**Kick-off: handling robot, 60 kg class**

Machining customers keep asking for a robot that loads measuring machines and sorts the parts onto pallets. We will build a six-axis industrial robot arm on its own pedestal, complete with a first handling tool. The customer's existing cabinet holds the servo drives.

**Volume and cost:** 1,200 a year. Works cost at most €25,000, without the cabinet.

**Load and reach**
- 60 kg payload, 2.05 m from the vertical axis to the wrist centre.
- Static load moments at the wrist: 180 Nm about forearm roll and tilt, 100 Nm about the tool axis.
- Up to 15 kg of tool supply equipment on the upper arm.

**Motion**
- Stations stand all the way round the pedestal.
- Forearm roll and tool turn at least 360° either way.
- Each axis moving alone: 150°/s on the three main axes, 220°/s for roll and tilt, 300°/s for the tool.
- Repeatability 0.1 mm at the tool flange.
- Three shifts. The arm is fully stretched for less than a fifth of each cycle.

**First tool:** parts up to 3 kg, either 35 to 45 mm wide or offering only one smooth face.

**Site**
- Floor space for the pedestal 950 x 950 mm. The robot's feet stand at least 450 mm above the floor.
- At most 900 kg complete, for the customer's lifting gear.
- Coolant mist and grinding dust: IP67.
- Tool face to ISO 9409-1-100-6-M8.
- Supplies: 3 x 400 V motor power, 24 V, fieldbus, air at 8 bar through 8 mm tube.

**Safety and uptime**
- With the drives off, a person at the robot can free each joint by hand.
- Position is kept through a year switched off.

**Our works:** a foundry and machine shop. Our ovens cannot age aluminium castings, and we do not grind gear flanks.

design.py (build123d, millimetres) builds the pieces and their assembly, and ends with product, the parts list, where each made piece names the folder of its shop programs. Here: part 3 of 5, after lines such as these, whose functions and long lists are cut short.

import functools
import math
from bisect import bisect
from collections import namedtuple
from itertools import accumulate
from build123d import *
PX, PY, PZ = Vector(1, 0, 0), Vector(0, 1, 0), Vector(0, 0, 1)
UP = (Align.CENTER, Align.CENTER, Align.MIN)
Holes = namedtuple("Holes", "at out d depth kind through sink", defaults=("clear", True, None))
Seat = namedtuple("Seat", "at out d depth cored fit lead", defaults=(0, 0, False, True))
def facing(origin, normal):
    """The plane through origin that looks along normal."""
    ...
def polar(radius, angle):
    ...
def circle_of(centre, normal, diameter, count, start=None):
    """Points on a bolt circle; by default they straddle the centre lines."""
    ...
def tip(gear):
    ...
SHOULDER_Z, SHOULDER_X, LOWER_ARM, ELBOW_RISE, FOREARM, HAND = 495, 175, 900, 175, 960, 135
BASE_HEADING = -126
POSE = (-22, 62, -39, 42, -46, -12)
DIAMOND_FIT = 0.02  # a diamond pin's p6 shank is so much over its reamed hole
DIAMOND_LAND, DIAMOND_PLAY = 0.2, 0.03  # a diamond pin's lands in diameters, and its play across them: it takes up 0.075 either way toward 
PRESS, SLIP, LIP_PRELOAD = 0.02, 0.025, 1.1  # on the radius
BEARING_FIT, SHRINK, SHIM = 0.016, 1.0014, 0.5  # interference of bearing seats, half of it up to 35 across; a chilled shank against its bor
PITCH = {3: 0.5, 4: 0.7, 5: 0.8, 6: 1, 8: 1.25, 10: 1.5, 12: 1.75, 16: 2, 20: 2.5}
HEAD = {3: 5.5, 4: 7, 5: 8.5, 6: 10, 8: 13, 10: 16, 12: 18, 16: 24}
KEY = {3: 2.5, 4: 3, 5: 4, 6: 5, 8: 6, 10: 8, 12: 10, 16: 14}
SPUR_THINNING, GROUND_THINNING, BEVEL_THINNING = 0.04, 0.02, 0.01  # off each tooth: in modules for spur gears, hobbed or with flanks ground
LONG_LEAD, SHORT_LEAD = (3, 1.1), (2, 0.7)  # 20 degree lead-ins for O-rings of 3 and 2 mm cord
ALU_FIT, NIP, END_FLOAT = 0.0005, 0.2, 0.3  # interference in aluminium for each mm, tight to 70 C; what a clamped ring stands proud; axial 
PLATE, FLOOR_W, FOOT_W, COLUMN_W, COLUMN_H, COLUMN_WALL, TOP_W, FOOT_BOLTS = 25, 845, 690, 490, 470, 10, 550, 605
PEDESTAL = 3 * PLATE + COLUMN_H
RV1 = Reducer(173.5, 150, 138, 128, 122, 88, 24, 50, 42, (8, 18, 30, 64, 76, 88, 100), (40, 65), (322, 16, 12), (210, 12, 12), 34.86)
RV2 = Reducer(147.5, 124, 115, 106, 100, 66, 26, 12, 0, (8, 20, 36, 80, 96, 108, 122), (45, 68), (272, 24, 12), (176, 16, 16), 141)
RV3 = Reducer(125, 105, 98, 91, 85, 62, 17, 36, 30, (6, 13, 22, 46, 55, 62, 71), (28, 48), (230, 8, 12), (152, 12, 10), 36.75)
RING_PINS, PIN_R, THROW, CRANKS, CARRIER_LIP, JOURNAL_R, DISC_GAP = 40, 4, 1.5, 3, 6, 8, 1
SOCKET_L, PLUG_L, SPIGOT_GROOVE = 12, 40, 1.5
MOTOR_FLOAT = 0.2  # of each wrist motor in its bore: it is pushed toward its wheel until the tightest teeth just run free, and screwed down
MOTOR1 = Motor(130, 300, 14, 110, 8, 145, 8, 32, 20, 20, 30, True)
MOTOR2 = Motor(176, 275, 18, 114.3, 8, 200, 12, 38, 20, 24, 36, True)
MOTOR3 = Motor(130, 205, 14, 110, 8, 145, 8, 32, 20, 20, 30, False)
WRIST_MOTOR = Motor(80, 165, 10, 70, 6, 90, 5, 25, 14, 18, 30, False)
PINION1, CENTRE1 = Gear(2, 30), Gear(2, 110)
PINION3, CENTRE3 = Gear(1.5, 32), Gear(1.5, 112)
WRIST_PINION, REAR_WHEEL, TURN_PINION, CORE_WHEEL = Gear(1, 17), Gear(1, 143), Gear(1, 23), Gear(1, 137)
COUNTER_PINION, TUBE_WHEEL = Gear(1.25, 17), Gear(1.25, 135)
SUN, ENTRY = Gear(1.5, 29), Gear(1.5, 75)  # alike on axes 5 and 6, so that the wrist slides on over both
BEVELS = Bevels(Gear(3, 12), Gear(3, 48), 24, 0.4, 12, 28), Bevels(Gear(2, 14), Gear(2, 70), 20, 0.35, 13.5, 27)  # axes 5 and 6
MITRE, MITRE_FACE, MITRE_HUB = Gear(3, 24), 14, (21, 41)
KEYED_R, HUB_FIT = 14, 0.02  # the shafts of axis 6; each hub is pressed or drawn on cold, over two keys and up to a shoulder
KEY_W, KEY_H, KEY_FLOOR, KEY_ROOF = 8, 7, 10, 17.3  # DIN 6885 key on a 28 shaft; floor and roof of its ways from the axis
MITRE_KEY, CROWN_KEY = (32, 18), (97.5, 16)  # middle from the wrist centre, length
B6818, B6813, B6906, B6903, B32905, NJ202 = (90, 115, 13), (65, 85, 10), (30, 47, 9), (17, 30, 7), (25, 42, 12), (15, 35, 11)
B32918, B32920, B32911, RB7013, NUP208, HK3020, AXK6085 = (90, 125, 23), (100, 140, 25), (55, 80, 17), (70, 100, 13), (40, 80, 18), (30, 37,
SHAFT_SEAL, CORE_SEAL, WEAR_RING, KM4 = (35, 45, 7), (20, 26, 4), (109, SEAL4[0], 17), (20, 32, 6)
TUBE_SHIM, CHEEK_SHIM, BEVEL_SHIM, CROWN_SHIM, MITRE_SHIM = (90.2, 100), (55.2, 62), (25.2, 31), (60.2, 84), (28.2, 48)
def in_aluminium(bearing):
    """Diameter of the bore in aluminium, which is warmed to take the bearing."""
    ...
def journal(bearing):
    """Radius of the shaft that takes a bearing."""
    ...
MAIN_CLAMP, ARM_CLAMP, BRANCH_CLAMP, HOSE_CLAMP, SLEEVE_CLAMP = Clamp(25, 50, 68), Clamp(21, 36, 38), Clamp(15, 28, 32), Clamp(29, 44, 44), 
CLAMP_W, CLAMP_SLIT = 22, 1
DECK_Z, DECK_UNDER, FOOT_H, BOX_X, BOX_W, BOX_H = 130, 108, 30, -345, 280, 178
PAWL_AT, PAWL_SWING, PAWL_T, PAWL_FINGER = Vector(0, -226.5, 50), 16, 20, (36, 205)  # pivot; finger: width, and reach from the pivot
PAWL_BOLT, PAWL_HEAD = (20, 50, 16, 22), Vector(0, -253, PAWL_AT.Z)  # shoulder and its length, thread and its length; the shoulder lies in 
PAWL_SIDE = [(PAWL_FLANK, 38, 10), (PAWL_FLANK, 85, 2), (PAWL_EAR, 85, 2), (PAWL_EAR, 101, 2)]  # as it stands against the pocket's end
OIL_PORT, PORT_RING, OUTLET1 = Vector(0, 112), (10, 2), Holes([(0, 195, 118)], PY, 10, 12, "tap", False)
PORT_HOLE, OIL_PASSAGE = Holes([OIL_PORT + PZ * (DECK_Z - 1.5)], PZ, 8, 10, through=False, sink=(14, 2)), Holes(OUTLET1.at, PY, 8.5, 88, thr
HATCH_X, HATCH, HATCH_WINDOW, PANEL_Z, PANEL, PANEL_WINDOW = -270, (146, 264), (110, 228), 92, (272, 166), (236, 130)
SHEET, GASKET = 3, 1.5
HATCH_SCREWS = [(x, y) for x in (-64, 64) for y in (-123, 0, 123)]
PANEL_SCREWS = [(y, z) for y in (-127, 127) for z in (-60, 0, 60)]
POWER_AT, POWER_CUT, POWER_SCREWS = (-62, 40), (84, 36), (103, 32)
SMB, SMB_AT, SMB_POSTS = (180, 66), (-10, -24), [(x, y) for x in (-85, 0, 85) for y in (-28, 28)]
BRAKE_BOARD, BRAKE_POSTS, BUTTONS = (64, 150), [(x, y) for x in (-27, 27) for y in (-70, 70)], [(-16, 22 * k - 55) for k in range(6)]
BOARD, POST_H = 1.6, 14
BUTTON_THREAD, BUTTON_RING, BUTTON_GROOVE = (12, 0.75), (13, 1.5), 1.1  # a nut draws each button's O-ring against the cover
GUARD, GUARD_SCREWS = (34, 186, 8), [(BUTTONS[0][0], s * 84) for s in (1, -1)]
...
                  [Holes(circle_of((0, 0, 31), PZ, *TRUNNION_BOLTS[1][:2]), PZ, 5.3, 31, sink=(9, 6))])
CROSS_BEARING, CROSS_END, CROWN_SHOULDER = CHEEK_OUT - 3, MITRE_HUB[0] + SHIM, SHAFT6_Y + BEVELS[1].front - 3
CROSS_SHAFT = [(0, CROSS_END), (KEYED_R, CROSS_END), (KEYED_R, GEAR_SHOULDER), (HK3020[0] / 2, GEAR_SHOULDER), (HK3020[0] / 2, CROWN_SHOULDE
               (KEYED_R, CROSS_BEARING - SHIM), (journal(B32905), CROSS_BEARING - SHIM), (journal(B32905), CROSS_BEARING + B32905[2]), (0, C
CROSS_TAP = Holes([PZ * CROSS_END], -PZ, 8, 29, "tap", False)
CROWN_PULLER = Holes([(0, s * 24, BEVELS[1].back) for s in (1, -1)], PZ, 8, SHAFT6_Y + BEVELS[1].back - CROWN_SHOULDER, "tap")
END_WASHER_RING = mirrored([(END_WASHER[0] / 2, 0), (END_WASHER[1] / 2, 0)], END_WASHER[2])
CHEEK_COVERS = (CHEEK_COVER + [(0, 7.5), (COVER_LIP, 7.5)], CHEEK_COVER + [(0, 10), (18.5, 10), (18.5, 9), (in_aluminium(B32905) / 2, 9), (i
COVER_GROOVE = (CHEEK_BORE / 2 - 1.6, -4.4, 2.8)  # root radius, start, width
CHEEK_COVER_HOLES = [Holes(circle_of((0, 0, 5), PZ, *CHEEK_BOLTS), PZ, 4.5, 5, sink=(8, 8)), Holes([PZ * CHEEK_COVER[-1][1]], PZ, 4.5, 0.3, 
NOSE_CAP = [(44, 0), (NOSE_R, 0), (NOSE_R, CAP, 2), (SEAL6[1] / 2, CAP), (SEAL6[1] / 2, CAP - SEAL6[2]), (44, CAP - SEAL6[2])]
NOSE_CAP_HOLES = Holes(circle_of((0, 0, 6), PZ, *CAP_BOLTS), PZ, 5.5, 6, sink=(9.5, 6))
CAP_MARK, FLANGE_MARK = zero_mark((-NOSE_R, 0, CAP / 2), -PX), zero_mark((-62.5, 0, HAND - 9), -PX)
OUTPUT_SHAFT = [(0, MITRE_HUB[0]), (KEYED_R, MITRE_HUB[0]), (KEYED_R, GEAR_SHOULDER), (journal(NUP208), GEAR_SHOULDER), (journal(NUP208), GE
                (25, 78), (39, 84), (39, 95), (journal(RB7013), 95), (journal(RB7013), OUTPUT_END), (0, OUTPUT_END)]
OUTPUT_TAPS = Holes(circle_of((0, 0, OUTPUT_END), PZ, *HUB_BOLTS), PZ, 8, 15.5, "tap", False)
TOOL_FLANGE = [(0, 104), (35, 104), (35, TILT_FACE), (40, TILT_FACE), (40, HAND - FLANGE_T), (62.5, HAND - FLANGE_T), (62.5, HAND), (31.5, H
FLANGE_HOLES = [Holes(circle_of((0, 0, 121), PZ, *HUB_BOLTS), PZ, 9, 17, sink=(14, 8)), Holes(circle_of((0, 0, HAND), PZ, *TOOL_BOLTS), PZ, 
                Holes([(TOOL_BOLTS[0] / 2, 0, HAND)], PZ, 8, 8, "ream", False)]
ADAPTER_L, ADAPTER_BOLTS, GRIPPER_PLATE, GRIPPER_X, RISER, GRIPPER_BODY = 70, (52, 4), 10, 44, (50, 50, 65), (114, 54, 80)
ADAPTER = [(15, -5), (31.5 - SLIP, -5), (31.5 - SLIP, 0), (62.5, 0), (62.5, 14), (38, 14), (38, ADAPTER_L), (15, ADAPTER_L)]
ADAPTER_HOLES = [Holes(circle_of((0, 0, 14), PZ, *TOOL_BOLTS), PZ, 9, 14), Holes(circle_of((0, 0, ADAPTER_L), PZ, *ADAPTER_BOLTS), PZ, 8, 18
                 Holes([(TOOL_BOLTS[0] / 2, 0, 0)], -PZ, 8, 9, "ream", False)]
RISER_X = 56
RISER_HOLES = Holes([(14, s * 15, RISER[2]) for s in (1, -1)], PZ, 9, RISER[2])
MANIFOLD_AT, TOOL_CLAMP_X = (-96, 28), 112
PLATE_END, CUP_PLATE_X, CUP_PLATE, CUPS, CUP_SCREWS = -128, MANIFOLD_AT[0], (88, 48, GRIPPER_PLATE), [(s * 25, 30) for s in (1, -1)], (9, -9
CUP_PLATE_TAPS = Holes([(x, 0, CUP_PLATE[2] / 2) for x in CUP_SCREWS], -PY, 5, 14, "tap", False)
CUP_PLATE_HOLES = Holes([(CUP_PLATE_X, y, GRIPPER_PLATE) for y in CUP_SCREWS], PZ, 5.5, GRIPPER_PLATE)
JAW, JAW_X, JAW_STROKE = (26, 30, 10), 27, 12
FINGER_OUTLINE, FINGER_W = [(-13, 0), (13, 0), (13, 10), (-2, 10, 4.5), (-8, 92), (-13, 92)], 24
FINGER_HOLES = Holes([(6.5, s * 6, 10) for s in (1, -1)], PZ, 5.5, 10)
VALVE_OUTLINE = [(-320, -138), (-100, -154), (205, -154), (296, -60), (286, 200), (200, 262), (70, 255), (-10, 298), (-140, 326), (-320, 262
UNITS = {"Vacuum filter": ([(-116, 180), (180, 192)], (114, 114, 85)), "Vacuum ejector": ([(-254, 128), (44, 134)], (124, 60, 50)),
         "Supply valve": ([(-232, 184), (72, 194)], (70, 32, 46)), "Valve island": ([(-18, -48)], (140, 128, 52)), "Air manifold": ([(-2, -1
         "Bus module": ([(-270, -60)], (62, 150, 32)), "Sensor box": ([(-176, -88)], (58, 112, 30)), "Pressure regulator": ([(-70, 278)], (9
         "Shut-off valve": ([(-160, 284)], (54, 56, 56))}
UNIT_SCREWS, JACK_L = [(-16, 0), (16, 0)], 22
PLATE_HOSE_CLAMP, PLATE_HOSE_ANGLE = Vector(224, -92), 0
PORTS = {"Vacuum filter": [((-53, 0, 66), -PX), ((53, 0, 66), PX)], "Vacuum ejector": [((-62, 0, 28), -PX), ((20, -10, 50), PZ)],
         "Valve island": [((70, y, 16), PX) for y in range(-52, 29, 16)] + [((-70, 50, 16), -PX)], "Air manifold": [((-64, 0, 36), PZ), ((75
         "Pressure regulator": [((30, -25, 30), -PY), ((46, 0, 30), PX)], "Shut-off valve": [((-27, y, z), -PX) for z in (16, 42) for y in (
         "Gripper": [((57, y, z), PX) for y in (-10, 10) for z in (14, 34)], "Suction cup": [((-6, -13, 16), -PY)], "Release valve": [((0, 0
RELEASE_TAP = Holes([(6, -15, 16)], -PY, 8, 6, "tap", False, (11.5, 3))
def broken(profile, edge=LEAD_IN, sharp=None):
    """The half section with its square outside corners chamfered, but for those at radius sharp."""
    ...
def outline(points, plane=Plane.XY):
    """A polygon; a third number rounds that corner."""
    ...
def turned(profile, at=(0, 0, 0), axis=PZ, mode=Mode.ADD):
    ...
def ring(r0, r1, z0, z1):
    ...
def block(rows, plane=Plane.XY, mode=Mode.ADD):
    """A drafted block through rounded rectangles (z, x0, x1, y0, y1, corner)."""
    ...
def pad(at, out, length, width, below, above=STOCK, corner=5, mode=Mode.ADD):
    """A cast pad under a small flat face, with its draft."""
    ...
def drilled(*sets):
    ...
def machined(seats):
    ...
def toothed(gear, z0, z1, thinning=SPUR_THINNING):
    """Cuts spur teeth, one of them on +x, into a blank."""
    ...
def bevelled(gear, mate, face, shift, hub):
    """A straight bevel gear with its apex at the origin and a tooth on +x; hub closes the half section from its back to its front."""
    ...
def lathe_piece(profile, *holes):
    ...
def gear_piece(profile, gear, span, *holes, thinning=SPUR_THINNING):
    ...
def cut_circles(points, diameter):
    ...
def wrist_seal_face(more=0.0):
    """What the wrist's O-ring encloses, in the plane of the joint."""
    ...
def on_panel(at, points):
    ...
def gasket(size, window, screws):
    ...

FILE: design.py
def make_plate_gasket():
    return gasket(PANEL, PANEL_WINDOW, PANEL_SCREWS)


def make_cover_gasket():
    return gasket(HATCH, HATCH_WINDOW, HATCH_SCREWS)


def board(size, posts):
    with BuildPart() as card:
        with BuildSketch():
            Rectangle(*size)
            cut_circles(posts, 3.2)
        extrude(amount=BOARD)
    return card.part


def make_measuring_board():
    return board(SMB, SMB_POSTS)


def make_brake_board():
    return board(BRAKE_BOARD, BRAKE_POSTS)


def make_elbow_cover():
    with BuildPart() as cover:
        with BuildSketch():
            Circle(ELBOW_COVER_R)
            cut_circles(circle_of((0, 0, 0), PZ, *ELBOW_COVER_BOLTS), 5.5)
        extrude(amount=SHEET)
    return cover.part


def make_elbow_gasket():
    with BuildPart() as sheet:
        with BuildSketch():
            Circle(ELBOW_COVER_R)
            Circle(ELBOW_WINDOW_R, mode=Mode.SUBTRACT)
            cut_circles(circle_of((0, 0, 0), PZ, *ELBOW_COVER_BOLTS), 5.5)
        extrude(amount=GASKET)
    return sheet.part


def make_bearing_retainer():
    with BuildPart() as plate:
        with BuildSketch():
            Circle(BEARING_SLEEVE[1] / 2 + 3)
            SlotCenterToCenter(RETAINER_PITCH, 14, rotation=90)
            Circle(B32905[1] / 2 + 1, mode=Mode.SUBTRACT)
            cut_circles([(0, s * RETAINER_PITCH / 2) for s in (1, -1)], 5.5)
        extrude(amount=RETAINER)
    return plate.part


def shim(bore, outside):
    with BuildPart() as washer_ring:
        with BuildSketch():
            Circle(outside / 2)
            Circle(bore / 2, mode=Mode.SUBTRACT)
        extrude(amount=SHIM)
    return washer_ring.part


def make_tube_shim():
    return shim(*TUBE_SHIM)


def make_cheek_shim():
    return shim(*CHEEK_SHIM)


@functools.cache
def make_bevel_shim():
    return shim(*BEVEL_SHIM)


def make_crown_shim():
    return shim(*CROWN_SHIM)


@functools.cache
def make_mitre_shim():
    """Notched, so that it is changed with the keys in place."""
    with BuildPart() as notched:
        add(shim(*MITRE_SHIM))
        Box(2 * KEY_ROOF + 0.4, KEY_W + 0.4, SHIM, align=UP, mode=Mode.SUBTRACT)
    return notched.part


def stop_block(stop):
    with BuildPart() as sector:
        with BuildSketch():
            Circle(math.hypot(STOP_BORE + stop.damper[0], stop.lug + stop.damper[1]))
            Circle(STOP_BORE, mode=Mode.SUBTRACT)
        extrude(amount=STOP_H)
        for plane in damper_planes(stop):
            split(bisect_by=plane, keep=Keep.BOTTOM)
        drilled(*stop_holes(stop))
    return sector.part


def make_shoulder_stop():
    return stop_block(STOP2)

def make_elbow_stop():
    return stop_block(STOP3)


def make_stop_pawl():
    half, reach = PAWL_FINGER[0] / 2, PAWL_FINGER[1]
    side = [(22, -26, 16), *((*tuple(Vector(x, y).rotate(Axis.Z, PAWL_SWING))[:2], r) for x, y, r in PAWL_SIDE), (half, 117, 8), (half, reach, 8)]
    with BuildPart() as pawl:
        with BuildSketch():
            add(outline([*side, *((-x, y, r) for x, y, r in side[::-1])]))
            Circle(PAWL_BOLT[0] / 2 + 0.2, mode=Mode.SUBTRACT)
        extrude(amount=PAWL_T)
        drilled(*BUFFER_TAPS)
    return pawl.part


def make_button_guard():
    """The brake buttons lie 3 deep in its holes, where only a finger reaches them; a slot drains each hole."""
    with BuildPart() as guard:
        with BuildSketch():
            with Locations((BUTTONS[0][0], 0)):
                RectangleRounded(*GUARD[:2], 8)
            cut_circles(BUTTONS, 17)
            with Locations(*BUTTONS):
                Rectangle(GUARD[0], 6, align=(Align.MAX, Align.CENTER), mode=Mode.SUBTRACT)
            cut_circles(GUARD_SCREWS, 6)
        extrude(amount=GUARD[2])
    return guard.part


def gear_case_outline(land):
    with BuildSketch() as shape:
        Circle(CHAMBER_R + land)
        with Locations(COUNTER):
            Circle(COUNTER_R + land)
    return shape.sketch


def case_gasket_outline():
    with BuildSketch() as shape:
        add(gear_case_outline(GASKET_LAND - 1))
        cut_circles(PLATE_SCREWS + PLATE_DOWELS, 6.6)
    return shape.sketch


def make_gear_case_gasket():
    with BuildPart() as sheet:
        with BuildSketch():
            add(case_gasket_outline())
            add(gear_case_outline(0), mode=Mode.SUBTRACT)
        extrude(amount=CASE_GASKET)
    return sheet.part


MOTOR_PLATE_SEATS = [*(Seat(at, -PZ, WRIST_MOTOR.spigot + MOTOR_FLOAT, 7, 0, True, SHORT_LEAD) for at in WRIST_MOTORS), *(Seat(at + PZ * 7, -PZ, WRIST_MOTOR.shaft + 1, MOTOR_PLATE - 6) for at in WRIST_MOTORS),
                     *(Seat(at + PZ * (MOTOR_PLATE + GASKET_BED), PZ, 2 * (r + GASKET_LAND), GASKET_BED) for at, r in ((Vector(), CHAMBER_R), (COUNTER, COUNTER_R))),
                     Seat(COUNTER + PZ * MOTOR_PLATE, PZ, in_aluminium(NJ202), NJ202[2] + END_FLOAT, 0, True), Seat(COUNTER + PZ * (MOTOR_PLATE - NJ202[2] - END_FLOAT), PZ, *COUNTER_RELIEF)]
WRIST_MOTOR_TAPS = Holes([p for at in WRIST_MOTORS for p in circle_of(at, -PZ, WRIST_MOTOR.bolts, 4)], -PZ, 5, 12, "tap", False)
PLATE_CLAMP_TAPS = Holes([PLATE_CLAMP + PY * (s * ARM_CLAMP.pitch / 2) for s in (1, -1)], -PZ, 6, 13, "tap", False)
MOTOR_PLATE_HOLES = [Holes([p + PZ * PLATE_SUNK for p in PLATE_SCREWS], -PZ, 6.6, MOTOR_PLATE + GASKET_BED - PLATE_SUNK, sink=(11, PLATE_SUNK + 1)),
                     Holes(PLATE_DOWELS, -PZ, 6, MOTOR_PLATE + GASKET_BED, "ream"), WRIST_MOTOR_TAPS, PLATE_CLAMP_TAPS, Holes([PLATE_EARTH], -PZ, 5, 12, "tap", False)]


def motor_plate_outline():
    with BuildSketch() as shape:
        Circle(CHAMBER_R + RIM)
        with Locations(COUNTER):
            Circle(COUNTER_R + RIM)
        with Locations((0, WRIST_MOTORS[1].Y)):
            RectangleRounded(2 * WRIST_MOTORS[1].X + WRIST_MOTOR.square, WRIST_MOTOR.square + 2, 10)
        fillet([v for v in shape.vertices() if abs(math.hypot(v.X, v.Y) - CHAMBER_R - RIM) < 0.01], 12)
    return shape.sketch


def make_motor_plate():
    """Closes the gear case of the wrist drives and carries their three motors"""
    with BuildPart() as plate:
        extrude(motor_plate_outline(), MOTOR_PLATE + GASKET_BED)
        machined(MOTOR_PLATE_SEATS)
        drilled(*MOTOR_PLATE_HOLES)
    return plate.part


UNIT_HOLES = [p for places, _ in UNITS.values() for at in places for p in on_panel(at, UNIT_SCREWS)]
VALVE_CLAMP_TAPS = Holes([PLATE_HOSE_CLAMP + Vector(*polar(s * HOSE_CLAMP.pitch / 2, PLATE_HOSE_ANGLE + 90), VALVE_PLATE) for s in (1, -1)], PZ, 6, VALVE_PLATE, "tap")


def make_valve_plate():
    with BuildPart() as plate:
        with BuildSketch():
            add(outline([(*p, 20) for p in VALVE_OUTLINE]))
            cut_circles(POST_TAPS.at, 9)
            cut_circles(UNIT_HOLES, 6.6)
        extrude(amount=VALVE_PLATE)
        drilled(VALVE_CLAMP_TAPS)
    return plate.part


GRIPPER_PLATE_SCREWS = [*circle_of((0, 0, 0), PZ, *ADAPTER_BOLTS)]
RISER_SCREWS = [(RISER_X + x, y) for x, y, _ in RISER_HOLES.at]
TOOL_CLAMP_TAPS = Holes([(TOOL_CLAMP_X + s * SLEEVE_CLAMP.pitch / 2, 0, GRIPPER_PLATE) for s in (1, -1)], PZ, 6, GRIPPER_PLATE, "tap")


def make_gripper_plate():
    with BuildPart() as plate:
        with BuildSketch():
            add(outline([(PLATE_END, -44, 12), (90, -44, 20), (143, -24, 10), (143, 24, 10), (90, 44, 20), (PLATE_END, 44, 12)]))
            cut_circles(GRIPPER_PLATE_SCREWS + RISER_SCREWS + on_panel(MANIFOLD_AT, UNIT_SCREWS), 9)
        extrude(amount=GRIPPER_PLATE)
        drilled(TOOL_CLAMP_TAPS, CUP_PLATE_HOLES)
    return plate.part


def make_cup_plate():
    width, height, thickness = CUP_PLATE
    with BuildPart() as plate:
        with BuildSketch():
            add(outline([(-width / 2, 0), (width / 2, 0), (width / 2, height, 16), (-width / 2, height, 16)]))
            cut_circles(CUPS, 9)
        extrude(amount=thickness)
        drilled(CUP_PLATE_TAPS)
    return plate.part


def make_gripper_riser():
    with BuildPart() as riser:
        Box(*RISER, align=UP)
        drilled(RISER_HOLES)
    return riser.part


def make_finger():
    with BuildPart() as finger:
        extrude(outline(FINGER_OUTLINE, Plane.XZ), FINGER_W / 2, both=True)
        drilled(FINGER_HOLES)
    return finger.part


# ================================================================ turned pieces
def sleeve(profile, groove):
    root, start, width = groove
    with BuildPart() as tube:
        turned(broken(profile))
        turned(ring(root, root + 5, start, start + width), mode=Mode.SUBTRACT)
    return tube.part


def make_base_sleeve():
    return sleeve(SLEEVE1, SLEEVE_GROOVES[0])


def make_elbow_sleeve():
    return sleeve(SLEEVE3, SLEEVE_GROOVES[1])


def make_shaft_support():
    return lathe_piece(SHAFT_SUPPORT, SUPPORT_TAPS)


def make_seal_ring():
    return lathe_piece(SEAL_RING)


def make_pinion_sleeve():
    return lathe_piece(PINION_SLEEVE)


def make_bearing_spacer():
    return lathe_piece(BEARING_SPACER)


def make_end_washer():
    return lathe_piece(END_WASHER_RING)


def make_drive_trunnion():
    return lathe_piece(TRUNNIONS[0], *TRUNNION_HOLES[0])


def make_hollow_trunnion():
    return lathe_piece(TRUNNIONS[1], *TRUNNION_HOLES[1])


def keyed_shaft(profile, keys, *holes):
    with BuildPart() as shaft:
        add(lathe_piece(profile, *holes))
        with BuildSketch(Plane.YZ.offset(KEY_FLOOR), Plane(PX * -KEY_FLOOR, -PY, -PX)):
            for middle, length in keys:
                with Locations((0, middle)):
                    SlotOverall(length, KEY_W, rotation=90)
        extrude(amount=KEY_W, mode=Mode.SUBTRACT)
    return shaft.part


def make_cross_shaft():
    return keyed_shaft(CROSS_SHAFT, (MITRE_KEY, CROWN_KEY), CROSS_TAP)


def cheek_cover(side):
    root, start, width = COVER_GROOVE
    with BuildPart() as cover:
        turned(broken(CHEEK_COVERS[side]))
        turned(ring(root, CHEEK_R, start, start + width), mode=Mode.SUBTRACT)
        drilled(*CHEEK_COVER_HOLES)
    return cover.part


def make_tilt_cover():
    return cheek_cover(0)


def make_turn_cover():
    return cheek_cover(1)


def make_nose_cap():
    return lathe_piece(NOSE_CAP, NOSE_CAP_HOLES, CAP_MARK)


def make_output_shaft():
    return keyed_shaft(OUTPUT_SHAFT, [MITRE_KEY], OUTPUT_TAPS)


def make_tool_flange():
    return lathe_piece(TOOL_FLANGE, *FLANGE_HOLES, FLANGE_MARK)


def make_tool_adapter():
    return lathe_piece(ADAPTER, *ADAPTER_HOLES)


def post_profile(height):
    return broken(ring(4.5, 10, 0, height), sharp=4.5)


def post(height):
    with BuildPart() as spacer:
        turned(post_profile(height))
    return spacer.part


def make_tall_post():
    return post(TALL_POST)


def make_short_post():
    return post(SHORT_POST)


def make_outer_shaft():
    return lathe_piece(OUTER_SHAFT)


def make_inner_shaft():
    return lathe_piece(INNER_SHAFT)


# ================================================================ spur gears
def make_swing_pinion():
    return gear_piece(PINION1_BLANK, PINION1, PINION1_TEETH)


def make_elbow_pinion():
    return gear_piece(PINION3_BLANK, PINION3, PINION3_TEETH)


def wrist_pinion(k, gear=WRIST_PINION):
    start = PINION_STARTS[k]
    root, neck, _ = pinion_neck(start)
    with BuildPart() as pinion:
        turned(broken(wrist_pinion_blank(start, gear), sharp=tip(gear)))
        turned(ring(root, tip(gear) + 1, neck, start), mode=Mode.SUBTRACT)
        toothed(gear, start, start + PINION_W)
    return pinion.part


def make_roll_pinion():
    return wrist_pinion(0)


def make_tilt_pinion():
    return wrist_pinion(1)


def make_turn_pinion():
    return wrist_pinion(2, TURN_PINION)


def make_rear_wheel():
    return gear_piece(REAR_WHEEL_BLANK, REAR_WHEEL, (0, WHEEL_W), PULLER_HOLES)


def make_core_wheel():
    return gear_piece(CORE_WHEEL_BLANK, CORE_WHEEL, (0, WHEEL_W), PULLER_HOLES)


def make_hollow_wheel():
    return gear_piece(WHEEL5_BLANK, REAR_WHEEL, (0, WHEEL_W), PULLER_HOLES)


def make_countershaft():
    return gear_piece(COUNTER_BLANK, COUNTER_PINION, COUNTER_TEETH, thinning=GROUND_THINNING)


def make_tube_wheel():
    return gear_piece(TUBE_WHEEL_BLANK, TUBE_WHEEL, (0, TUBE_WHEEL_W), TUBE_WHEEL_HOLES, thinning=GROUND_THINNING)


def make_tilt_sun():
    return gear_piece(SUN5_BLANK, SUN, (0, WHEEL_W), thinning=GROUND_THINNING)


def make_turn_sun():
    return gear_piece(SUN6_BLANK, SUN, (0, WHEEL_W))


def make_tilt_wheel():
    return gear_piece(ENTRY5_BLANK, ENTRY, (0, WHEEL_W), thinning=GROUND_THINNING)


def make_turn_wheel():
    return gear_piece(ENTRY6_BLANK, ENTRY, (0, WHEEL_W))


# ================================================================ bought: cycloidal reducers
def crank_places(rv, start=0):
    return [polar(rv.cranks, start + 360 * k / CRANKS) for k in range(CRANKS)]


def carrier_taps(rv):
    return Holes(circle_of((0, 0, 0), -PZ, *rv.carrier_bolts[:2]), -PZ, rv.carrier_bolts[2], min(2 * rv.carrier_bolts[2] - 3, 28), "tap", False)


def reducer_case(rv):
    start, _, discs, discs_end, _, end, _ = rv.levels
    (a, b), spigot = rv.seat, rv.case - SLIP
    with BuildPart() as case:
        turned(broken([(rv.bearing, start), (spigot, start), (spigot, a), (rv.flange, a), (rv.flange, b), (spigot, b), (spigot, end), (rv.bearing, end),
                       (rv.bearing, discs_end), (rv.pins, discs_end), (rv.pins, discs), (rv.bearing, discs)], sharp=rv.pins))
        turned(ring(rv.case - 2.4, rv.case + 1, b + 4, b + 8.2), mode=Mode.SUBTRACT)
        with BuildSketch(Plane.XY.offset(discs)):
            with PolarLocations(rv.pins, RING_PINS):
                Circle(PIN_R)
        extrude(amount=discs_end - discs)
        drilled(Holes(circle_of((0, 0, a), -PZ, *rv.case_bolts[:2]), -PZ, rv.case_bolts[2] + 1, b - a))
    return case.part


def reducer_carrier(rv):
    _, bearing, discs, discs_end, bearing_end, end, _ = rv.levels
    lip = rv.carrier + CARRIER_LIP - SLIP
    mouth = [(rv.bore, 4), (rv.bore + 1.5, 0)] if rv.bore else [(0, 0)]
    with BuildPart() as carrier:
        turned(broken([*mouth, (lip, 0), (lip, bearing), (rv.carrier, bearing), (rv.carrier, discs), (rv.bore, discs)]))
        turned([(rv.sun + 0.05, discs_end), (rv.carrier, discs_end), (rv.carrier, bearing_end), (lip, bearing_end), (lip, end), (rv.sun + 0.05, end)])
        with Locations(*[(*p, discs) for p in crank_places(rv, 180 / CRANKS)]):
            Cylinder(rv.cam - THROW - 0.5, discs_end - discs, align=UP)
        with Locations(*[(*p, discs - 10) for p in crank_places(rv)]):
            Cylinder(JOURNAL_R + 0.03, end, align=UP, mode=Mode.SUBTRACT)
        drilled(carrier_taps(rv))
        if rv is RV1:
            drilled(Holes([OIL_PORT], -PZ, PORT_HOLE.d, discs))
    return carrier.part


def reducer_bearing(rv):
    return lathe_piece(ring(rv.carrier + 0.03, rv.bearing, 0.03, rv.levels[2] - rv.levels[1] - 0.03))


@functools.cache
def reducer_crank(rv):
    """Crankshaft with two eccentrics and its spur gear, whose teeth are not drawn."""
    _, _, discs, discs_end, _, end, top = rv.levels
    half = (discs_end - discs) / 2
    with BuildPart() as crank:
        turned([(0, discs - 9.9), (JOURNAL_R, discs - 9.9), (JOURNAL_R, end + 1), (rv.cranks - rv.sun - 0.3, end + 1), (rv.cranks - rv.sun - 0.3, top), (0, top)])
        with Locations((THROW, 0, discs + 0.1), (-THROW, 0, discs + half)):
            Cylinder(rv.cam - 0.03, half - 0.1, align=UP)
    return crank.part


@functools.cache
def reducer_disc(rv):
    steps, points = 8 * (RING_PINS - 1), []
    for k in range(steps):
        pin, throw = (complex(*polar(r, 360 * n * k / steps)) for r, n in ((rv.pins, 1), (THROW, RING_PINS)))
        normal = pin - RING_PINS * throw
        point = pin - throw - (PIN_R + 0.2) * normal / abs(normal)
        points.append((point.real, point.imag))
    with BuildPart() as disc:
        with BuildSketch():
            with BuildLine():
                for k in range(0, steps, 4):
                    ThreePointArc(points[k - 2], points[k], points[k + 2])
            make_face()
            Circle(rv.sun + THROW + 1, mode=Mode.SUBTRACT)
            with PolarLocations(rv.cranks, 2 * CRANKS):
                Circle(rv.cam, mode=Mode.SUBTRACT)
        extrude(amount=(rv.levels[3] - rv.levels[2] - DISC_GAP) / 2 - 0.1)
    return disc.part


def centre_gear(rv, gear, teeth, bearing, bearing_z):
    """The hollow input of a reducer; its small gear's teeth are not drawn"""
    r, (a, b) = journal(bearing), teeth
    return gear_piece([(rv.bore, rv.levels[2] + 0.1), (rv.sun, rv.levels[2] + 0.1), (rv.sun, a), (tip(gear), a), (tip(gear), b), (r + 3, b), (r + 3, bearing_z), (r, bearing_z),
                       (r, bearing_z + bearing[2] - 0.5), (rv.bore, bearing_z + bearing[2] - 0.5)], gear, teeth)


def input_gear():
    end = MOTOR2_Y - MOTOR2.shaft_l - HUB2_Y
    return lathe_piece(ring(0, RV2.sun * SHRINK, RV2.levels[5] - 12, end + MOTOR2.bore_l))


# ================================================================ bought: servo motors with brake and resolver
def motor_levels(m):
    """Inner radius, and the ends of stator, brake and resolver."""
    back = -m.length
    return round(0.42 * m.square), (round(0.62 * back), -m.flange - 8), (round(0.82 * back), round(0.69 * back)), (back + 8, round(0.86 * back))


def motor_box(m):
    return Vector(-m.square / 2 - 15, 0, 60 - m.length)


def motor_sockets(m):
    """Mouth and way out of its sealed sockets: one hybrid, or one for power and brake and one for the resolver."""
    foot, out = {MOTOR1: (motor_box(m) + PZ * 42, PZ), MOTOR2: (motor_box(m) + PY * 37, PY), MOTOR3: (Vector(-20, m.square / 2, 25 - m.length), PY), WRIST_MOTOR: (PZ * -m.length, -PZ)}[m]
    return [(foot + out * SOCKET_L + PX * x, out) for x in ((0,) if m.box else (14, -14))]


@functools.cache
def motor_case(m):
    inner, stator, brake, _ = motor_levels(m)
    half, cap = m.square / 2, round(0.2 * m.length)
    with BuildPart() as case:
        with BuildSketch() as square:
            Rectangle(m.square, m.square)
            chamfer(square.vertices(), round(0.035 * m.square))
            cut_circles(circle_of((0, 0, 0), PZ, m.bolts, 4), m.bolt + 1)
        extrude(amount=-m.flange)
        with BuildSketch(Plane.XY.offset(-m.flange)) as barrel:
            Rectangle(m.square, m.square)
            chamfer(barrel.vertices(), round(0.24 * m.square) if m is MOTOR1 else round(0.15 * m.square))
            with PolarLocations(m.bolts / 2 + 4, 4, 45):
                SlotCenterToCenter(8, HEAD[m.bolt] + 4, mode=Mode.SUBTRACT)
        extrude(amount=m.flange - m.length)
        with PolarLocations(half, 4):  # cooling grooves
            with Locations(*[(0, s * 0.21 * m.square, cap - m.length + 25) for s in (1, -1)]):
                Box(6, 0.05 * m.square, m.length - cap - m.flange - 35, align=UP, mode=Mode.SUBTRACT)
            with Locations((0, 0, cap - m.length)):  # seam of the resolver cap
                Box(2, m.square, 1.5, mode=Mode.SUBTRACT)
        turned(broken(ring(0, m.spigot / 2, -1, m.spigot_h)))
        turned(ring(m.spigot / 2 - SPIGOT_GROOVE, m.spigot / 2 + 1, 1.6, 4.4), mode=Mode.SUBTRACT)
        if m.box:
            with Locations(motor_box(m)):
                Box(32, 74, 84)
            pad(PZ * -m.length, -PZ, 0.7 * m.square, 0.7 * m.square, 1, 3, 0.15 * m.square)  # lid over the resolver, and its screws
            for head in circle_of(PZ * (-m.length - 3), -PZ, 0.72 * m.square, 4):
                turned([(0, -1), (4, -1), (4, 2.5, 1.5), (0, 2.5)], head, -PZ)
        for mouth, out in motor_sockets(m):
            turned(ring(0, 11.5 if m.box else 8, -SOCKET_L, 0), mouth, out)
        turned([(0, 5 - m.length), (inner, 5 - m.length), (inner, brake[1]), (m.shaft / 2 + 0.03, brake[1]), (m.shaft / 2 + 0.03, stator[0] - 3), (inner, stator[0] - 3),
                (inner, -m.flange), (m.shaft / 2 + 0.03, -m.flange), (m.shaft / 2 + 0.03, 20), (0, 20)], mode=Mode.SUBTRACT)
    return case.part


@functools.cache
def motor_stator(m):
    inner, (a, b), _, _ = motor_levels(m)
    r = round(0.58 * inner)
    return lathe_piece([(r + 2, a, 3), (inner - 3, a, 3), (inner - 3, a + 12), (inner, a + 12), (inner, b - 12), (inner - 3, b - 12), (inner - 3, b, 3), (r + 2, b, 3), (r + 2, b - 12), (r, b - 12), (r, a + 12), (r + 2, a + 12)])


@functools.cache
def motor_brake(m):
    inner, _, span, _ = motor_levels(m)
    return lathe_piece(ring(m.shaft / 2 + 0.5, inner, *span))


@functools.cache
def motor_resolver(m):
    inner, _, _, (a, b) = motor_levels(m)
    return lathe_piece([(7, a), (26, a), (26, b - 3), (inner, b - 3), (inner, b), (7, b)])


@functools.cache
def motor_rotor(m):
    inner, (a, b), brake, resolver = motor_levels(m)
    r, s = round(0.58 * inner) - 1, m.shaft / 2
    return lathe_piece([(0, resolver[0]), (6.5, resolver[0]), (6.5, brake[0]), (s, brake[0]), (s, a - 2.95), (s + 3, a - 2.95), (s + 3, a + 12), (r, a + 12), (r, b - 12), (s + 3, b - 12),
                        (s + 3, -m.flange - 0.05), (s, -m.flange - 0.05), (s, m.shaft_l), (m.bore / 2, m.shaft_l), (m.bore / 2, m.shaft_l - m.bore_l), (0, m.shaft_l - m.bore_l)])


# ================================================================ bought: lapped bevel sets
PINION_TAILS = (WHEEL_W - SUN5_X, WHEEL_W - SUN6_X)  # from the apex to the lock nut


def bevel_pinion(side):
    pair, r, tail = BEVELS[side], journal(B32905), PINION_TAILS[side]
    start, end = -PINION_BEARINGS[0] - B32905[2] - SHIM, tail + KM4[2] + 1
    with BuildPart() as pinion:
        bevelled(pair.pinion, pair.wheel, pair.face, pair.shift, [(15.5, 76), (15.5, start), (r, start), (r, tail - 2.5), (r - 0.5, tail - 2), (KM4[0] / 2, tail - 2),
                                                                 (KM4[0] / 2, end - 0.5), (KM4[0] / 2 - 0.5, end), (0, end), (0, 50)])
    return pinion.part


def hub_keyways():
    extrude(outline(ring(-KEY_ROOF, KEY_ROOF, -KEY_W / 2, KEY_W / 2)), MITRE_HUB[1] + 1, PZ, mode=Mode.SUBTRACT, clean=False)


@functools.cache
def parallel_key(length):
    with BuildPart() as key:
        with BuildSketch():
            SlotOverall(length - 0.2, KEY_W, rotation=90)
        extrude(amount=KEY_H)
    return key.part


def bevel_wheel(side):
    pair, bore, boss = BEVELS[side], KEYED_R - HUB_FIT, CROSS_BEARING - SHIM - SHAFT6_Y
    front, back, pilot = pair.front, pair.back, AXK6085[0] / 2 - 0.1
    hub = [(18, back), (15.5, boss), (bore, boss), (bore, front - 3), (pilot, front - 3), (pilot, front)] if side else [(10, back), (10, front)]
    with BuildPart() as wheel:
        bevelled(pair.wheel, pair.pinion, pair.face, -pair.shift, [(68, back), *hub, (44, front)])
        if side:
            hub_keyways()
            drilled(CROWN_PULLER)
        else:
            drilled(*(holes._replace(at=[(p.X, p.Y, back) for p in holes.at], depth=back - front, through=True) for holes in TRUNNION_HOLES[0][:2]))
    return wheel.part


@functools.cache
def mitre_gear():
    (front, back), bore = MITRE_HUB, KEYED_R - HUB_FIT
    with BuildPart() as gear:
        bevelled(MITRE, MITRE, MITRE_FACE, 0, [(31, back), (bore, back), (bore, front), (front - 1, front), (23, 24), (23, 27.5)])
        hub_keyways()
    return gear.part


# ================================================================ bought: standard parts
@functools.cache
def bearing_ring(size, outer):
    bore, outside, width = size
    middle = (bore + 0.4 * (outside - bore)) / 2
    with BuildPart() as race:
        turned(broken(ring(middle + 0.03, outside / 2, 0, width) if outer else ring(bore / 2, middle, 0, width), TUBE_FILLET if size == B32920 else 0.3))
        if size in (B6906, NUP208):  # the balls' groove or the rollers' ribs keep a sliding outer ring
            play = 0.03 * outer
            turned(ring(middle - 1, middle + 0.1 * (outside - bore) + play, width / 4 - play, 0.75 * width + play), mode=Mode.SUBTRACT if outer else Mode.ADD)
    return race.part


@functools.cache
def lip_seal(size):
    r, outer, width = size[0] / 2, size[1] / 2, size[2]
    wall = min(2, (outer - r) / 3)
    with BuildPart() as seal:
        turned([(r + 0.6, 0), (outer, 0), (outer, width - 0.5), (outer - 0.5, width), (outer - wall, width), (outer - wall, 2), (r + wall + 0.5, 2), (r + wall + 0.5, width - 1), (r, width - 1), (r, width - 3)])
    return seal.part


@functools.cache
def o_ring(bore, cord):
    with BuildPart() as seal:
        Torus((bore + cord) / 2, cord / 2)
    return seal.part


def wrist_ring():
    line = wrist_seal_face().outer_wire()
    with BuildPart() as seal:
        with BuildSketch(Plane(line @ 0, z_dir=line % 0)):
            Circle(WRIST_CORD / 2)
        sweep(path=line)
    return seal.part

@functools.cache
def screw(standard, d, length):
    with BuildPart() as bolt:
        turned([(0, -length), (d / 2 - 0.5, -length), (d / 2, 0.5 - length), (d / 2, 0), (0, 0)])
        if standard == "ISO4017":
            with BuildSketch():
                RegularPolygon(0.75 * d, 6, major_radius=False)
            extrude(amount=0.625 * d)
        else:
            r, h = (HEAD[d] / 2, d) if standard == "ISO4762" else (0.95 * d - 0.45 * (d == 6), 0.55 * d)
            turned([(0, 0), (r, 0), (r, 0.9 * h), (0.88 * r, h), (0, h)] if standard == "ISO4762" else [(0, 0), (r, 0), (r, 0.2 * h), (0.8 * r, 0.7 * h), (0.5 * r, h), (0, h)])
            with BuildSketch(Plane.XY.offset(h)):
                RegularPolygon(KEY[d] / 2 if standard == "ISO4762" else 0.32 * d, 6, major_radius=False)
            extrude(amount=-0.55 * h, mode=Mode.SUBTRACT)
    return bolt.part


def washer(bore, outside, thickness):
    with BuildPart() as disc:
        turned(ring(bore / 2, outside / 2, 0, thickness))
    return disc.part


def dowel(d, length):
    return lathe_piece(ring(0, d / 2, 0, length))


def spring_dowel(d, length):
    """Heavy slotted spring pin to ISO 8752, drawn as it sits in its holes."""
    with BuildPart() as pin:
        turned(broken(ring(0.3 * d, d / 2, 0, length)))
        Box(d / 6, d, length, align=(Align.CENTER, Align.MIN, Align.MIN), mode=Mode.SUBTRACT)
    return pin.part


def diamond_pin(d, length):
    """Its lower half is pressed in; the upper one bears only on two lands, toward +y and -y."""
    with BuildPart() as pin:
        shank, head = (d + DIAMOND_FIT) / 2, (d - DIAMOND_PLAY) / 2
        turned(broken([(0, 0), (shank, 0), (shank, length / 2), (head, length / 2), (head, length), (0, length)]))
        with BuildSketch(Plane.XY.offset(length / 2)):
            Circle(d)
            side = [(DIAMOND_LAND * d / 2, -d / 2), (d / 3, 0), (DIAMOND_LAND * d / 2, d / 2)]
            Polygon(*side, *((-x, -y) for x, y in side), align=None, mode=Mode.SUBTRACT)
        extrude(amount=length / 2, mode=Mode.SUBTRACT)
    return pin.part


def sealing_cap(d, width):
    return lathe_piece([(0, 0), (0, -2), (d / 2 - 2, -2), (d / 2 - 2, -width), (d / 2, -width), (d / 2, 0)])


def nut(d, flats, height):
    with BuildPart() as hexagon:
        with BuildSketch():
            RegularPolygon(flats / 2, 6, major_radius=False)
            Circle(d / 2, mode=Mode.SUBTRACT)
        extrude(amount=height)
    return hexagon.part


def floor_anchor():
    """With washer and nut; what is bonded into the floor is left off"""
    with BuildPart() as anchor:
        turned([(0, -PLATE), (10, -PLATE), (10, 0), (18.5, 0), (18.5, 3), (10, 3), (10, 27), (9, 28), (0, 28)])
        with BuildSketch(Plane.XY.offset(3)):
            RegularPolygon(15, 6, major_radius=False)
        extrude(amount=18)
    return anchor.part


@functools.cache
def oil_plug():
    with BuildPart() as plug:
        turned(broken(ring(0, 5, -9, 0)))
        with BuildSketch():
            RegularPolygon(2.5, 6, major_radius=False)
        extrude(amount=-5, mode=Mode.SUBTRACT)
    return plug.part


def damper(size):
    across, long, wide = size
    with BuildPart() as buffer:
        with BuildSketch():
            RectangleRounded(across, wide, 2)
        extrude(amount=long)
        drilled(Holes([(*p, DAMPER_BACK) for p in damper_screws(size)], PZ, 6.6, DAMPER_BACK, sink=(10.5, long)))
    return buffer.part


def shoulder_screw():
    d, length, size, tail = PAWL_BOLT
    with BuildPart() as bolt:
        turned(broken([(0, -tail), (size / 2, -tail), (size / 2, 0), (d / 2, 0), (d / 2, length), (15, length), (15, length + 14), (0, length + 14)]))
        with BuildSketch(Plane.XY.offset(length + 14)):
            RegularPolygon(5, 6, major_radius=False)
        extrude(amount=-8, mode=Mode.SUBTRACT)
    return bolt.part


def slotted_nut():
    bore, outside, width = KM4
    with BuildPart() as ring_nut:
        turned(broken(ring(bore / 2, outside / 2, 0, width)))
        with PolarLocations(outside / 2, 4):
            Box(4, 4, width, align=UP, mode=Mode.SUBTRACT)
    return ring_nut.part


def clamp_inserts(c):
    """In the far half, so that screws from below draw the clamp shut."""
    return Holes([(s * c.pitch / 2, 0, (c.height + CLAMP_SLIT) / 2) for s in (1, -1)], -PZ, 6, (c.height - CLAMP_SLIT) / 2, "tap")


@functools.cache
def cable_clamp(c, tapped=False):
    """A clamp block of two hinged halves; the cable runs along y."""
    with BuildPart() as clamp:
        with BuildSketch(Plane.XZ):
            with Locations((0, c.height / 2)):
                RectangleRounded(c.pitch + 14, c.height, 1.5)
                Circle(c.bore / 2, mode=Mode.SUBTRACT)
            with Locations((2, c.height / 2)):
                Rectangle(c.pitch + 14, CLAMP_SLIT, mode=Mode.SUBTRACT)
        extrude(amount=CLAMP_W / 2, both=True)
        drilled(Holes([(s * c.pitch / 2, 0, 0) for s in (1, -1)], -PZ, 6.6, (c.height - CLAMP_SLIT) / 2 if tapped else c.height))
        if tapped:
            drilled(clamp_inserts(c))
    return clamp.part


def cable_entry(c):
    """A split frame whose own two screws shut its rubber insert round the cables; its gasket covers the window in the wall."""
    with BuildPart() as entry:
        with BuildSketch(Plane.XZ):
            with Locations((0, c.height / 2)):
                RectangleRounded(c.pitch + 16, c.height, 4)
                Circle(c.bore / 2, mode=Mode.SUBTRACT)
            cut_circles([(s * c.pitch / 2, c.height / 2) for s in (1, -1)], 6.6)
        extrude(amount=CLAMP_W / 2, both=True)
        with Locations(*[(s * (c.bore / 2 + 7), 0, c.height) for s in (1, -1)]):
            add(screw("ISO4762", 5, 40))
    return entry.part


def power_socket():
    """Size 16 B bulkhead housing with the floor cable's hood on it."""
    with BuildPart() as socket:
        with BuildSketch():
            RectangleRounded(POWER_SCREWS[0] + 11, POWER_SCREWS[1] + 12, 4)
            with GridLocations(*POWER_SCREWS, 2, 2):
                Circle(2.25, mode=Mode.SUBTRACT)
        extrude(amount=5)
        block([(z, -x, x, -y, y, 5) for z, x, y in ((5, 45, 20), (26, 45, 20), (28, 47, 22), (72, 46, 21))])
        block([(z, -40, 40, -16, 16, 3) for z in (-10, 0)])
    return socket.part


@functools.cache
def round_socket():
    return lathe_piece([(0, -14), (10, -14), (10, 0), (14, 0), (14, 4), (11.5, 4), (11.5, 22), (0, 22)])


@functools.cache
def air_bulkhead():
    return lathe_piece([(3, -18), (7, -18), (7, 0), (10, 0), (10, 5), (7, 5), (7, 14), (3, 14)])


def motor_plug():
    return lathe_piece([(0, 0), (11.5, 0), (11.5, -10), (14, -10), (14, 8), (12.5, 8), (12.5, PLUG_L - 10), (9, PLUG_L), (0, PLUG_L)])


def push_button():
    shoulder, r = POST_H - SHEET, BUTTON_THREAD[0] / 2
    with BuildPart() as button:
        turned(broken([(0, 0), (9.5, 0), (9.5, shoulder), (r, shoulder), (r, POST_H + 3.5), (4, POST_H + 3.5), (4, POST_H + 5), (0, POST_H + 5)], 0.3))
        turned(ring(BUTTON_RING[0] / 2, BUTTON_RING[0] / 2 + 2, shoulder - BUTTON_GROOVE, shoulder), mode=Mode.SUBTRACT)
    return button.part


@functools.cache
def blind_post():
    with BuildPart() as standoff:
        turned([(0, 0), (2.14, 0), (2.14, SHEET), (2.1, SHEET), (2.1, POST_H), (1.5, POST_H), (1.5, POST_H / 2), (0, POST_H / 2)])  # its head bites into the sheet
    return standoff.part


def battery_pack():
    with BuildPart() as pack:
        with BuildSketch():
            RectangleRounded(*BATTERY[:2], 5)
        extrude(amount=BATTERY[2])
        drilled(unit_taps(4, BATTERY_SCREWS))
    return pack.part


def unit_taps(d=6, screws=UNIT_SCREWS):
    return Holes([(*p, 0) for p in screws], -PZ, d, 2 * d, "tap", False)


def ports(points, out, length=12, d=11):
    for at in points:
        turned(ring(0, d / 2, -2, length), at, out)


def jack_at(width, column, row):
    return 14 * column, 16 + 24 * row - width / 2


def pneumatic_unit(name):
    """The units on the valve plate, with their push-in fittings and plugs."""
    length, width, height = UNITS[name][1]
    with BuildPart() as unit:
        if name == "Vacuum filter":
            turned([(0, 0), (width / 2 - 4, 0), (width / 2 - 4, height - 22), (width / 2, height - 20), (width / 2, height - 6, 3), (width / 2 - 8, height, 6), (0, height)])
            with Locations((0, width / 2, height - 24), (0, -width / 2, height - 24)):  # lid catches
                Box(16, 12, 40)
        elif name == "Valve island":
            Box(length, width, height / 2, align=UP)
            with GridLocations(0, width / 5, 1, 5):
                Box(length - 14, width / 5 - 4, height - 8, align=UP)
                with Locations((-length / 5, 0)):
                    Box(length / 3, width / 5 - 6, height, align=UP)
        else:
            with BuildSketch():
                RectangleRounded(length, width, 5)
            extrude(amount=height)
            chamfer(unit.edges().group_by(Axis.Z)[-1], 2)
        if name in ("Bus module", "Sensor box"):
            ports([(*jack_at(width, column, row), height) for column in (-1, 1) for row in range(width // 50)], PZ, JACK_L, 17)
        if name in ("Pressure regulator", "Air manifold"):
            ports([(s * length / 4, 0, height) for s in (1, -1)], PZ, 16, 0.7 * width)
        for at, out in PORTS.get(name, ()):
            ports([at], out)
        drilled(unit_taps())
    return unit.part


def parallel_gripper():
    length, width, height = GRIPPER_BODY
    with BuildPart() as body:
        Box(length, width, height, align=UP)
        chamfer(body.edges().filter_by(Axis.Z), 3)
        with Locations(*[(x, s * width / 2, 0) for x in (-22, 0, 22) for s in (1, -1)]):  # sensor slots
            Box(4, 6, height - 22, align=UP, mode=Mode.SUBTRACT)
        for s in (1, -1):
            with Locations((s * (JAW_X + JAW_STROKE / 2), 0, height - 16)):
                Box(JAW[0] + JAW_STROKE, JAW[1] + 8.1, 8.1, align=UP, mode=Mode.SUBTRACT)
                Box(JAW[0] + JAW_STROKE, JAW[1] + 0.1, 16, align=UP, mode=Mode.SUBTRACT)
        for at, out in PORTS["Gripper"]:
            ports([at], out)
        drilled(GRIPPER_TAPS)
    return body.part


GRIPPER_TAPS = unit_taps(8, [(x - GRIPPER_X, y) for x, y in RISER_SCREWS])
JAW_TAPS = Holes([(x, y, JAW[2]) for x, y, _ in FINGER_HOLES.at], PZ, 5, 10, "tap", False)


@functools.cache
def gripper_jaw():
    with BuildPart() as jaw:
        with Locations((0, 0, -15.95)):
            Box(JAW[0], JAW[1] + 8, 8, align=UP)
            Box(JAW[0], JAW[1], JAW[2] + 15.95, align=UP)
        drilled(JAW_TAPS)
    return jaw.part


def suction_cup():
    with BuildPart() as cup:
        turned([(0, 0), (16, 0), (16, 24), (10, 26), (19, 31), (11, 36), (21, 43), (21, 44), (7, 39), (0, 39)])
        for at, out in PORTS["Suction cup"]:
            ports([at], out)
        ports([Vector(RELEASE_TAP.at[0]) + PY * 4], -PY, 4)
        drilled(unit_taps(8, [(0, 0)]), RELEASE_TAP)
    return cup.part


def release_valve():
    with BuildPart() as valve:
        turned(broken([(0, -5), (4, -5), (4, 0), (5.5, 0), (5.5, 2), (4.5, 2), (4.5, 10), (0, 10)]))
        with BuildSketch(Plane.XY.offset(2)):
            RegularPolygon(5, 6, major_radius=False, rotation=30)
        extrude(amount=6)
        for at, out in PORTS["Release valve"]:
            ports([at], out)
    return valve.part


def tool_manifold():
    with BuildPart() as manifold:
        Box(56, 24, 34, align=UP)
        drilled(unit_taps(8))
    return manifold.part


# ================================================================ assembly
BASE = Pos(0, 0, PEDESTAL) * Rot(0, 0, BASE_HEADING)
FRAME = BASE * Rot(0, 0, POSE[0])
ARM = FRAME * Pos(SHOULDER_X, 0, SHOULDER_Z) * Rot(0, POSE[1], 0)
HOUSING = ARM * Pos(0, 0, LOWER_ARM) * Rot(0, POSE[2], 0)
WRIST = HOUSING * Pos(FOREARM, 0, ELBOW_RISE) * Rot(POSE[3], 0, 0)
TILT = WRIST * Rot(0, POSE[4], 0)
FLOOR = Location()
COPIES, BOUGHT = {}, {}  # copy: (body, place); bought piece: its entry in product


def at(frame, origin=(0, 0, 0), out=PZ, spin=0):
    """The place in that frame whose z looks along out."""
    return frame * facing(origin, out).location * Rot(0, 0, spin)


def point(frame, p=(0, 0, 0)):
    return [round(v, 4) for v in (frame * Pos(Vector(p))).position]


def way(frame, v=PZ):
    return [round(c, 8) for c in (frame * Pos(Vector(v))).position - frame.position]


def meshing(a, b, toward, turn_a):
    """The turn that puts gear b in mesh with gear a, from which it lies toward that angle."""
    return toward + 180 + 180 / b.teeth + (toward - turn_a) * a.teeth / b.teeth


def every(*names):
    return [copy for name in names for copy in COPIES if copy.rpartition("-")[0] == name or copy == name]


def fit(name, body, piece, *places, **bought):
    """Copies of a piece at those places, noted under their body; bought: what product says of a bought piece."""
    for place in places:
        COPIES[f"{name}-{len(every(name)) + 1}"] = body, place
    if bought:
        BOUGHT[name] = bought
    return [place * piece for place in places]


def over(frame, holes, lift=0):
    return [at(frame, Vector(p) + holes.out * lift, holes.out) for p in holes.at]


def screws(name, body, d, length, places, standard="ISO4762", finish="zinc steel"):
    return fit(name, body, screw(standard, d, length), *places, bought=f"{standard} M{d}x{length}", finish=finish)


def tapped(holes):
    return [{"male": False, "d": holes.d, "pitch": PITCH[holes.d], "from": list(Vector(p)), "to": list(Vector(p) - holes.out * holes.depth)} for p in holes.at]


def thread(male, d, pitch, start, end):
    return [{"male": male, "d": d, "pitch": pitch, "from": [0, 0, start], "to": [0, 0, end]}]


def race(name, body, kind, size, place):
    return fit(name, body, bearing_ring(size, name.endswith("outer")), place, bought=kind, material="bearing steel 100Cr6", finish="steel")


def seal(name, body, size, *places):
    return fit(name, body, lip_seal(size), *places, bought="radial shaft seal {:g} x {:g} x {:g} FKM".format(*size), material="rubber FKM", finish="black rubber")


def packing(name, body, bore, cord, *places):
    return fit(name, body, o_ring(bore, cord), *places, bought=f"ORING {bore:g}x{cord:g}", material="rubber FKM")


ORANGE, PALE = "#ee5a24 paint", "#d3d4d0 paint"
REDUCERS = {"Swing": (RV1, at(FRAME, (0, 0, DECK_Z)), -POSE[0], "hollow cycloidal reducer RV-200C, 34.86:1, 1960 Nm, with oil hole"),
            "Shoulder": (RV2, at(FRAME, on_axis2(HUB2_Y), PY), POSE[1], "cycloidal reducer RV-380N, 141:1, 3724 Nm"),
            "Elbow": (RV3, at(HOUSING, (0, HUB3_Y, 0), PY), -POSE[2], "hollow cycloidal reducer RV-120C, 36.75:1, 1176 Nm")}  # sizes, place of the case, turn of the carrier in it
PLATE_AT = at(HOUSING, on_axis4(GEAR_RIM_X - MOTOR_PLATE), PX)
SERVO = "AC servo motor {} kW 400 V, {} Nm at {} A, {} rpm at most, IP67, with resolver and 24 V brake"
AMPS = {"Swing": 12, "Shoulder": 21, "Elbow": 7.5, "Wrist": 3.6}  # wound for 1.42, 1.33, 1.47 and 1.06 Nm/A: under 340 V of back EMF at the axes' full speed
MOTORS = {axis: (m, places, SERVO.format(kw, torque, AMPS[axis], rpm)) for axis, m, places, kw, torque, rpm in (
    ("Swing", MOTOR1, [at(FRAME, MOTOR1_AT, -PZ, 90)], 3.5, 17, 4200), ("Shoulder", MOTOR2, [at(FRAME, MOTOR2_AT, -PY, 90)], 5, 28, 4500),
    ("Elbow", MOTOR3, [at(HOUSING, MOTOR3_AT, -PY)], 2.5, 11, 4200), ("Wrist", WRIST_MOTOR, [at(PLATE_AT, p) for p in WRIST_MOTORS], 1.2, 3.8, 5800))}
SOCKETS, RESOLVER_SOCKETS = ([at(place, *motor_sockets(m)[k]) for m, places, _ in MOTORS.values() for place in places] for k in (0, -1))


def carrier_at(axis):
    return REDUCERS[axis][1] * Rot(0, 0, REDUCERS[axis][2])


def crank_at(axis, k):
    rv, _, turn, _ = REDUCERS[axis]
    return at(carrier_at(axis), crank_places(rv)[k], PZ, -RING_PINS * turn)


def disc_at(axis, k):
    rv, _, turn, _ = REDUCERS[axis]
    return at(carrier_at(axis), (*polar(THROW, 180 * k - RING_PINS * turn), rv.levels[2] + 0.1 + k * (rv.levels[3] - rv.levels[2] + DISC_GAP - 0.2) / 2), PZ, 180 * k)


def reducer(axis, part, body=None):
    rv, case, _, kind = REDUCERS[axis]
    name, sold = f"{axis} reducer {part}", dict(bought=kind, material="alloy steel 42CrMo4", finish=ORANGE if part == "case" else "steel")
    if part == "crank":
        return [c for k in range(CRANKS) for c in fit(name, f"{axis.lower()} crank {k + 1}", reducer_crank(rv), crank_at(axis, k), **sold)]
    if part == "disc":
        return [c for k in range(2) for c in fit(name, f"{axis.lower()} disc {k + 1}", reducer_disc(rv), disc_at(axis, k), **sold)]
    if part == "bearing":
        return fit(name, body, reducer_bearing(rv), *(case * Pos(0, 0, rv.levels[k]) for k in (1, 3)), **sold)
    if part == "seal":
        size = (2 * (rv.carrier + CARRIER_LIP - LIP_PRELOAD), 2 * rv.bearing, rv.levels[1] - rv.levels[0])
        return fit(name, body, lip_seal(size), case * Pos(0, 0, rv.levels[0]), bought=kind, material="rubber FKM", finish="black rubber")
    return fit(name, body, reducer_case(rv), case, **sold) if part == "case" else fit(name, body, reducer_carrier(rv), carrier_at(axis), threads=tapped(carrier_taps(rv)), **sold)


def motor(axis, part, *bodies):
    m, places, kind = MOTORS[axis]
    make, material, finish = {"case": (motor_case, "aluminium A380", ORANGE if m.box else "black paint"), "stator": (motor_stator, "electrical steel M400-50A", "copper"),
                              "brake": (motor_brake, "steel C45", "blackened steel"), "resolver": (motor_resolver, "steel C45", "brass"), "rotor": (motor_rotor, "steel C45", "steel")}[part]
    mouth, out = motor_sockets(m)[0]
    more = {"threads": [{"male": True, "d": 23, "pitch": 1, "from": list(mouth - out * SOCKET_L), "to": list(mouth)}]} if m.box and part == "case" else {}
    return [c for k, place in enumerate(places) for c in fit(f"{axis} motor {part}", bodies[k % len(bodies)], make(m), place, bought=kind, material=material, finish=finish, **more)]


def reducer_ring(axis, body):
    rv, case = REDUCERS[axis][:2]
    return packing(f"{axis} reducer O-ring", body, 2 * rv.case - 4.8, 3, case * Pos(0, 0, rv.seat[1] + 6.1))


def sleeve_ring(name, body, k):
    root, start, width = SLEEVE_GROOVES[k]
    return packing(name, body, 2 * root, SLEEVE_CORD, at(SLEEVES[k], PZ * (start + width / 2)))


def motor_ring(axis, body):
    m, places, _ = MOTORS[axis]
    return packing(f"{axis} motor O-ring", body, round(m.spigot - 2 * SPIGOT_GROOVE, 1), 2, *(p * Pos(0, 0, 3) for p in places))


def clamps(name, body, c, *places, inserts=False, finish="black plastic"):
    more = {"threads": tapped(clamp_inserts(c))} if inserts else {}
    return fit(name, body, cable_clamp(c, inserts), *places, bought=f"split cable clamp {c.bore} mm" + " with M6 inserts" * inserts, material="PA6-GF30", finish=finish, **more)
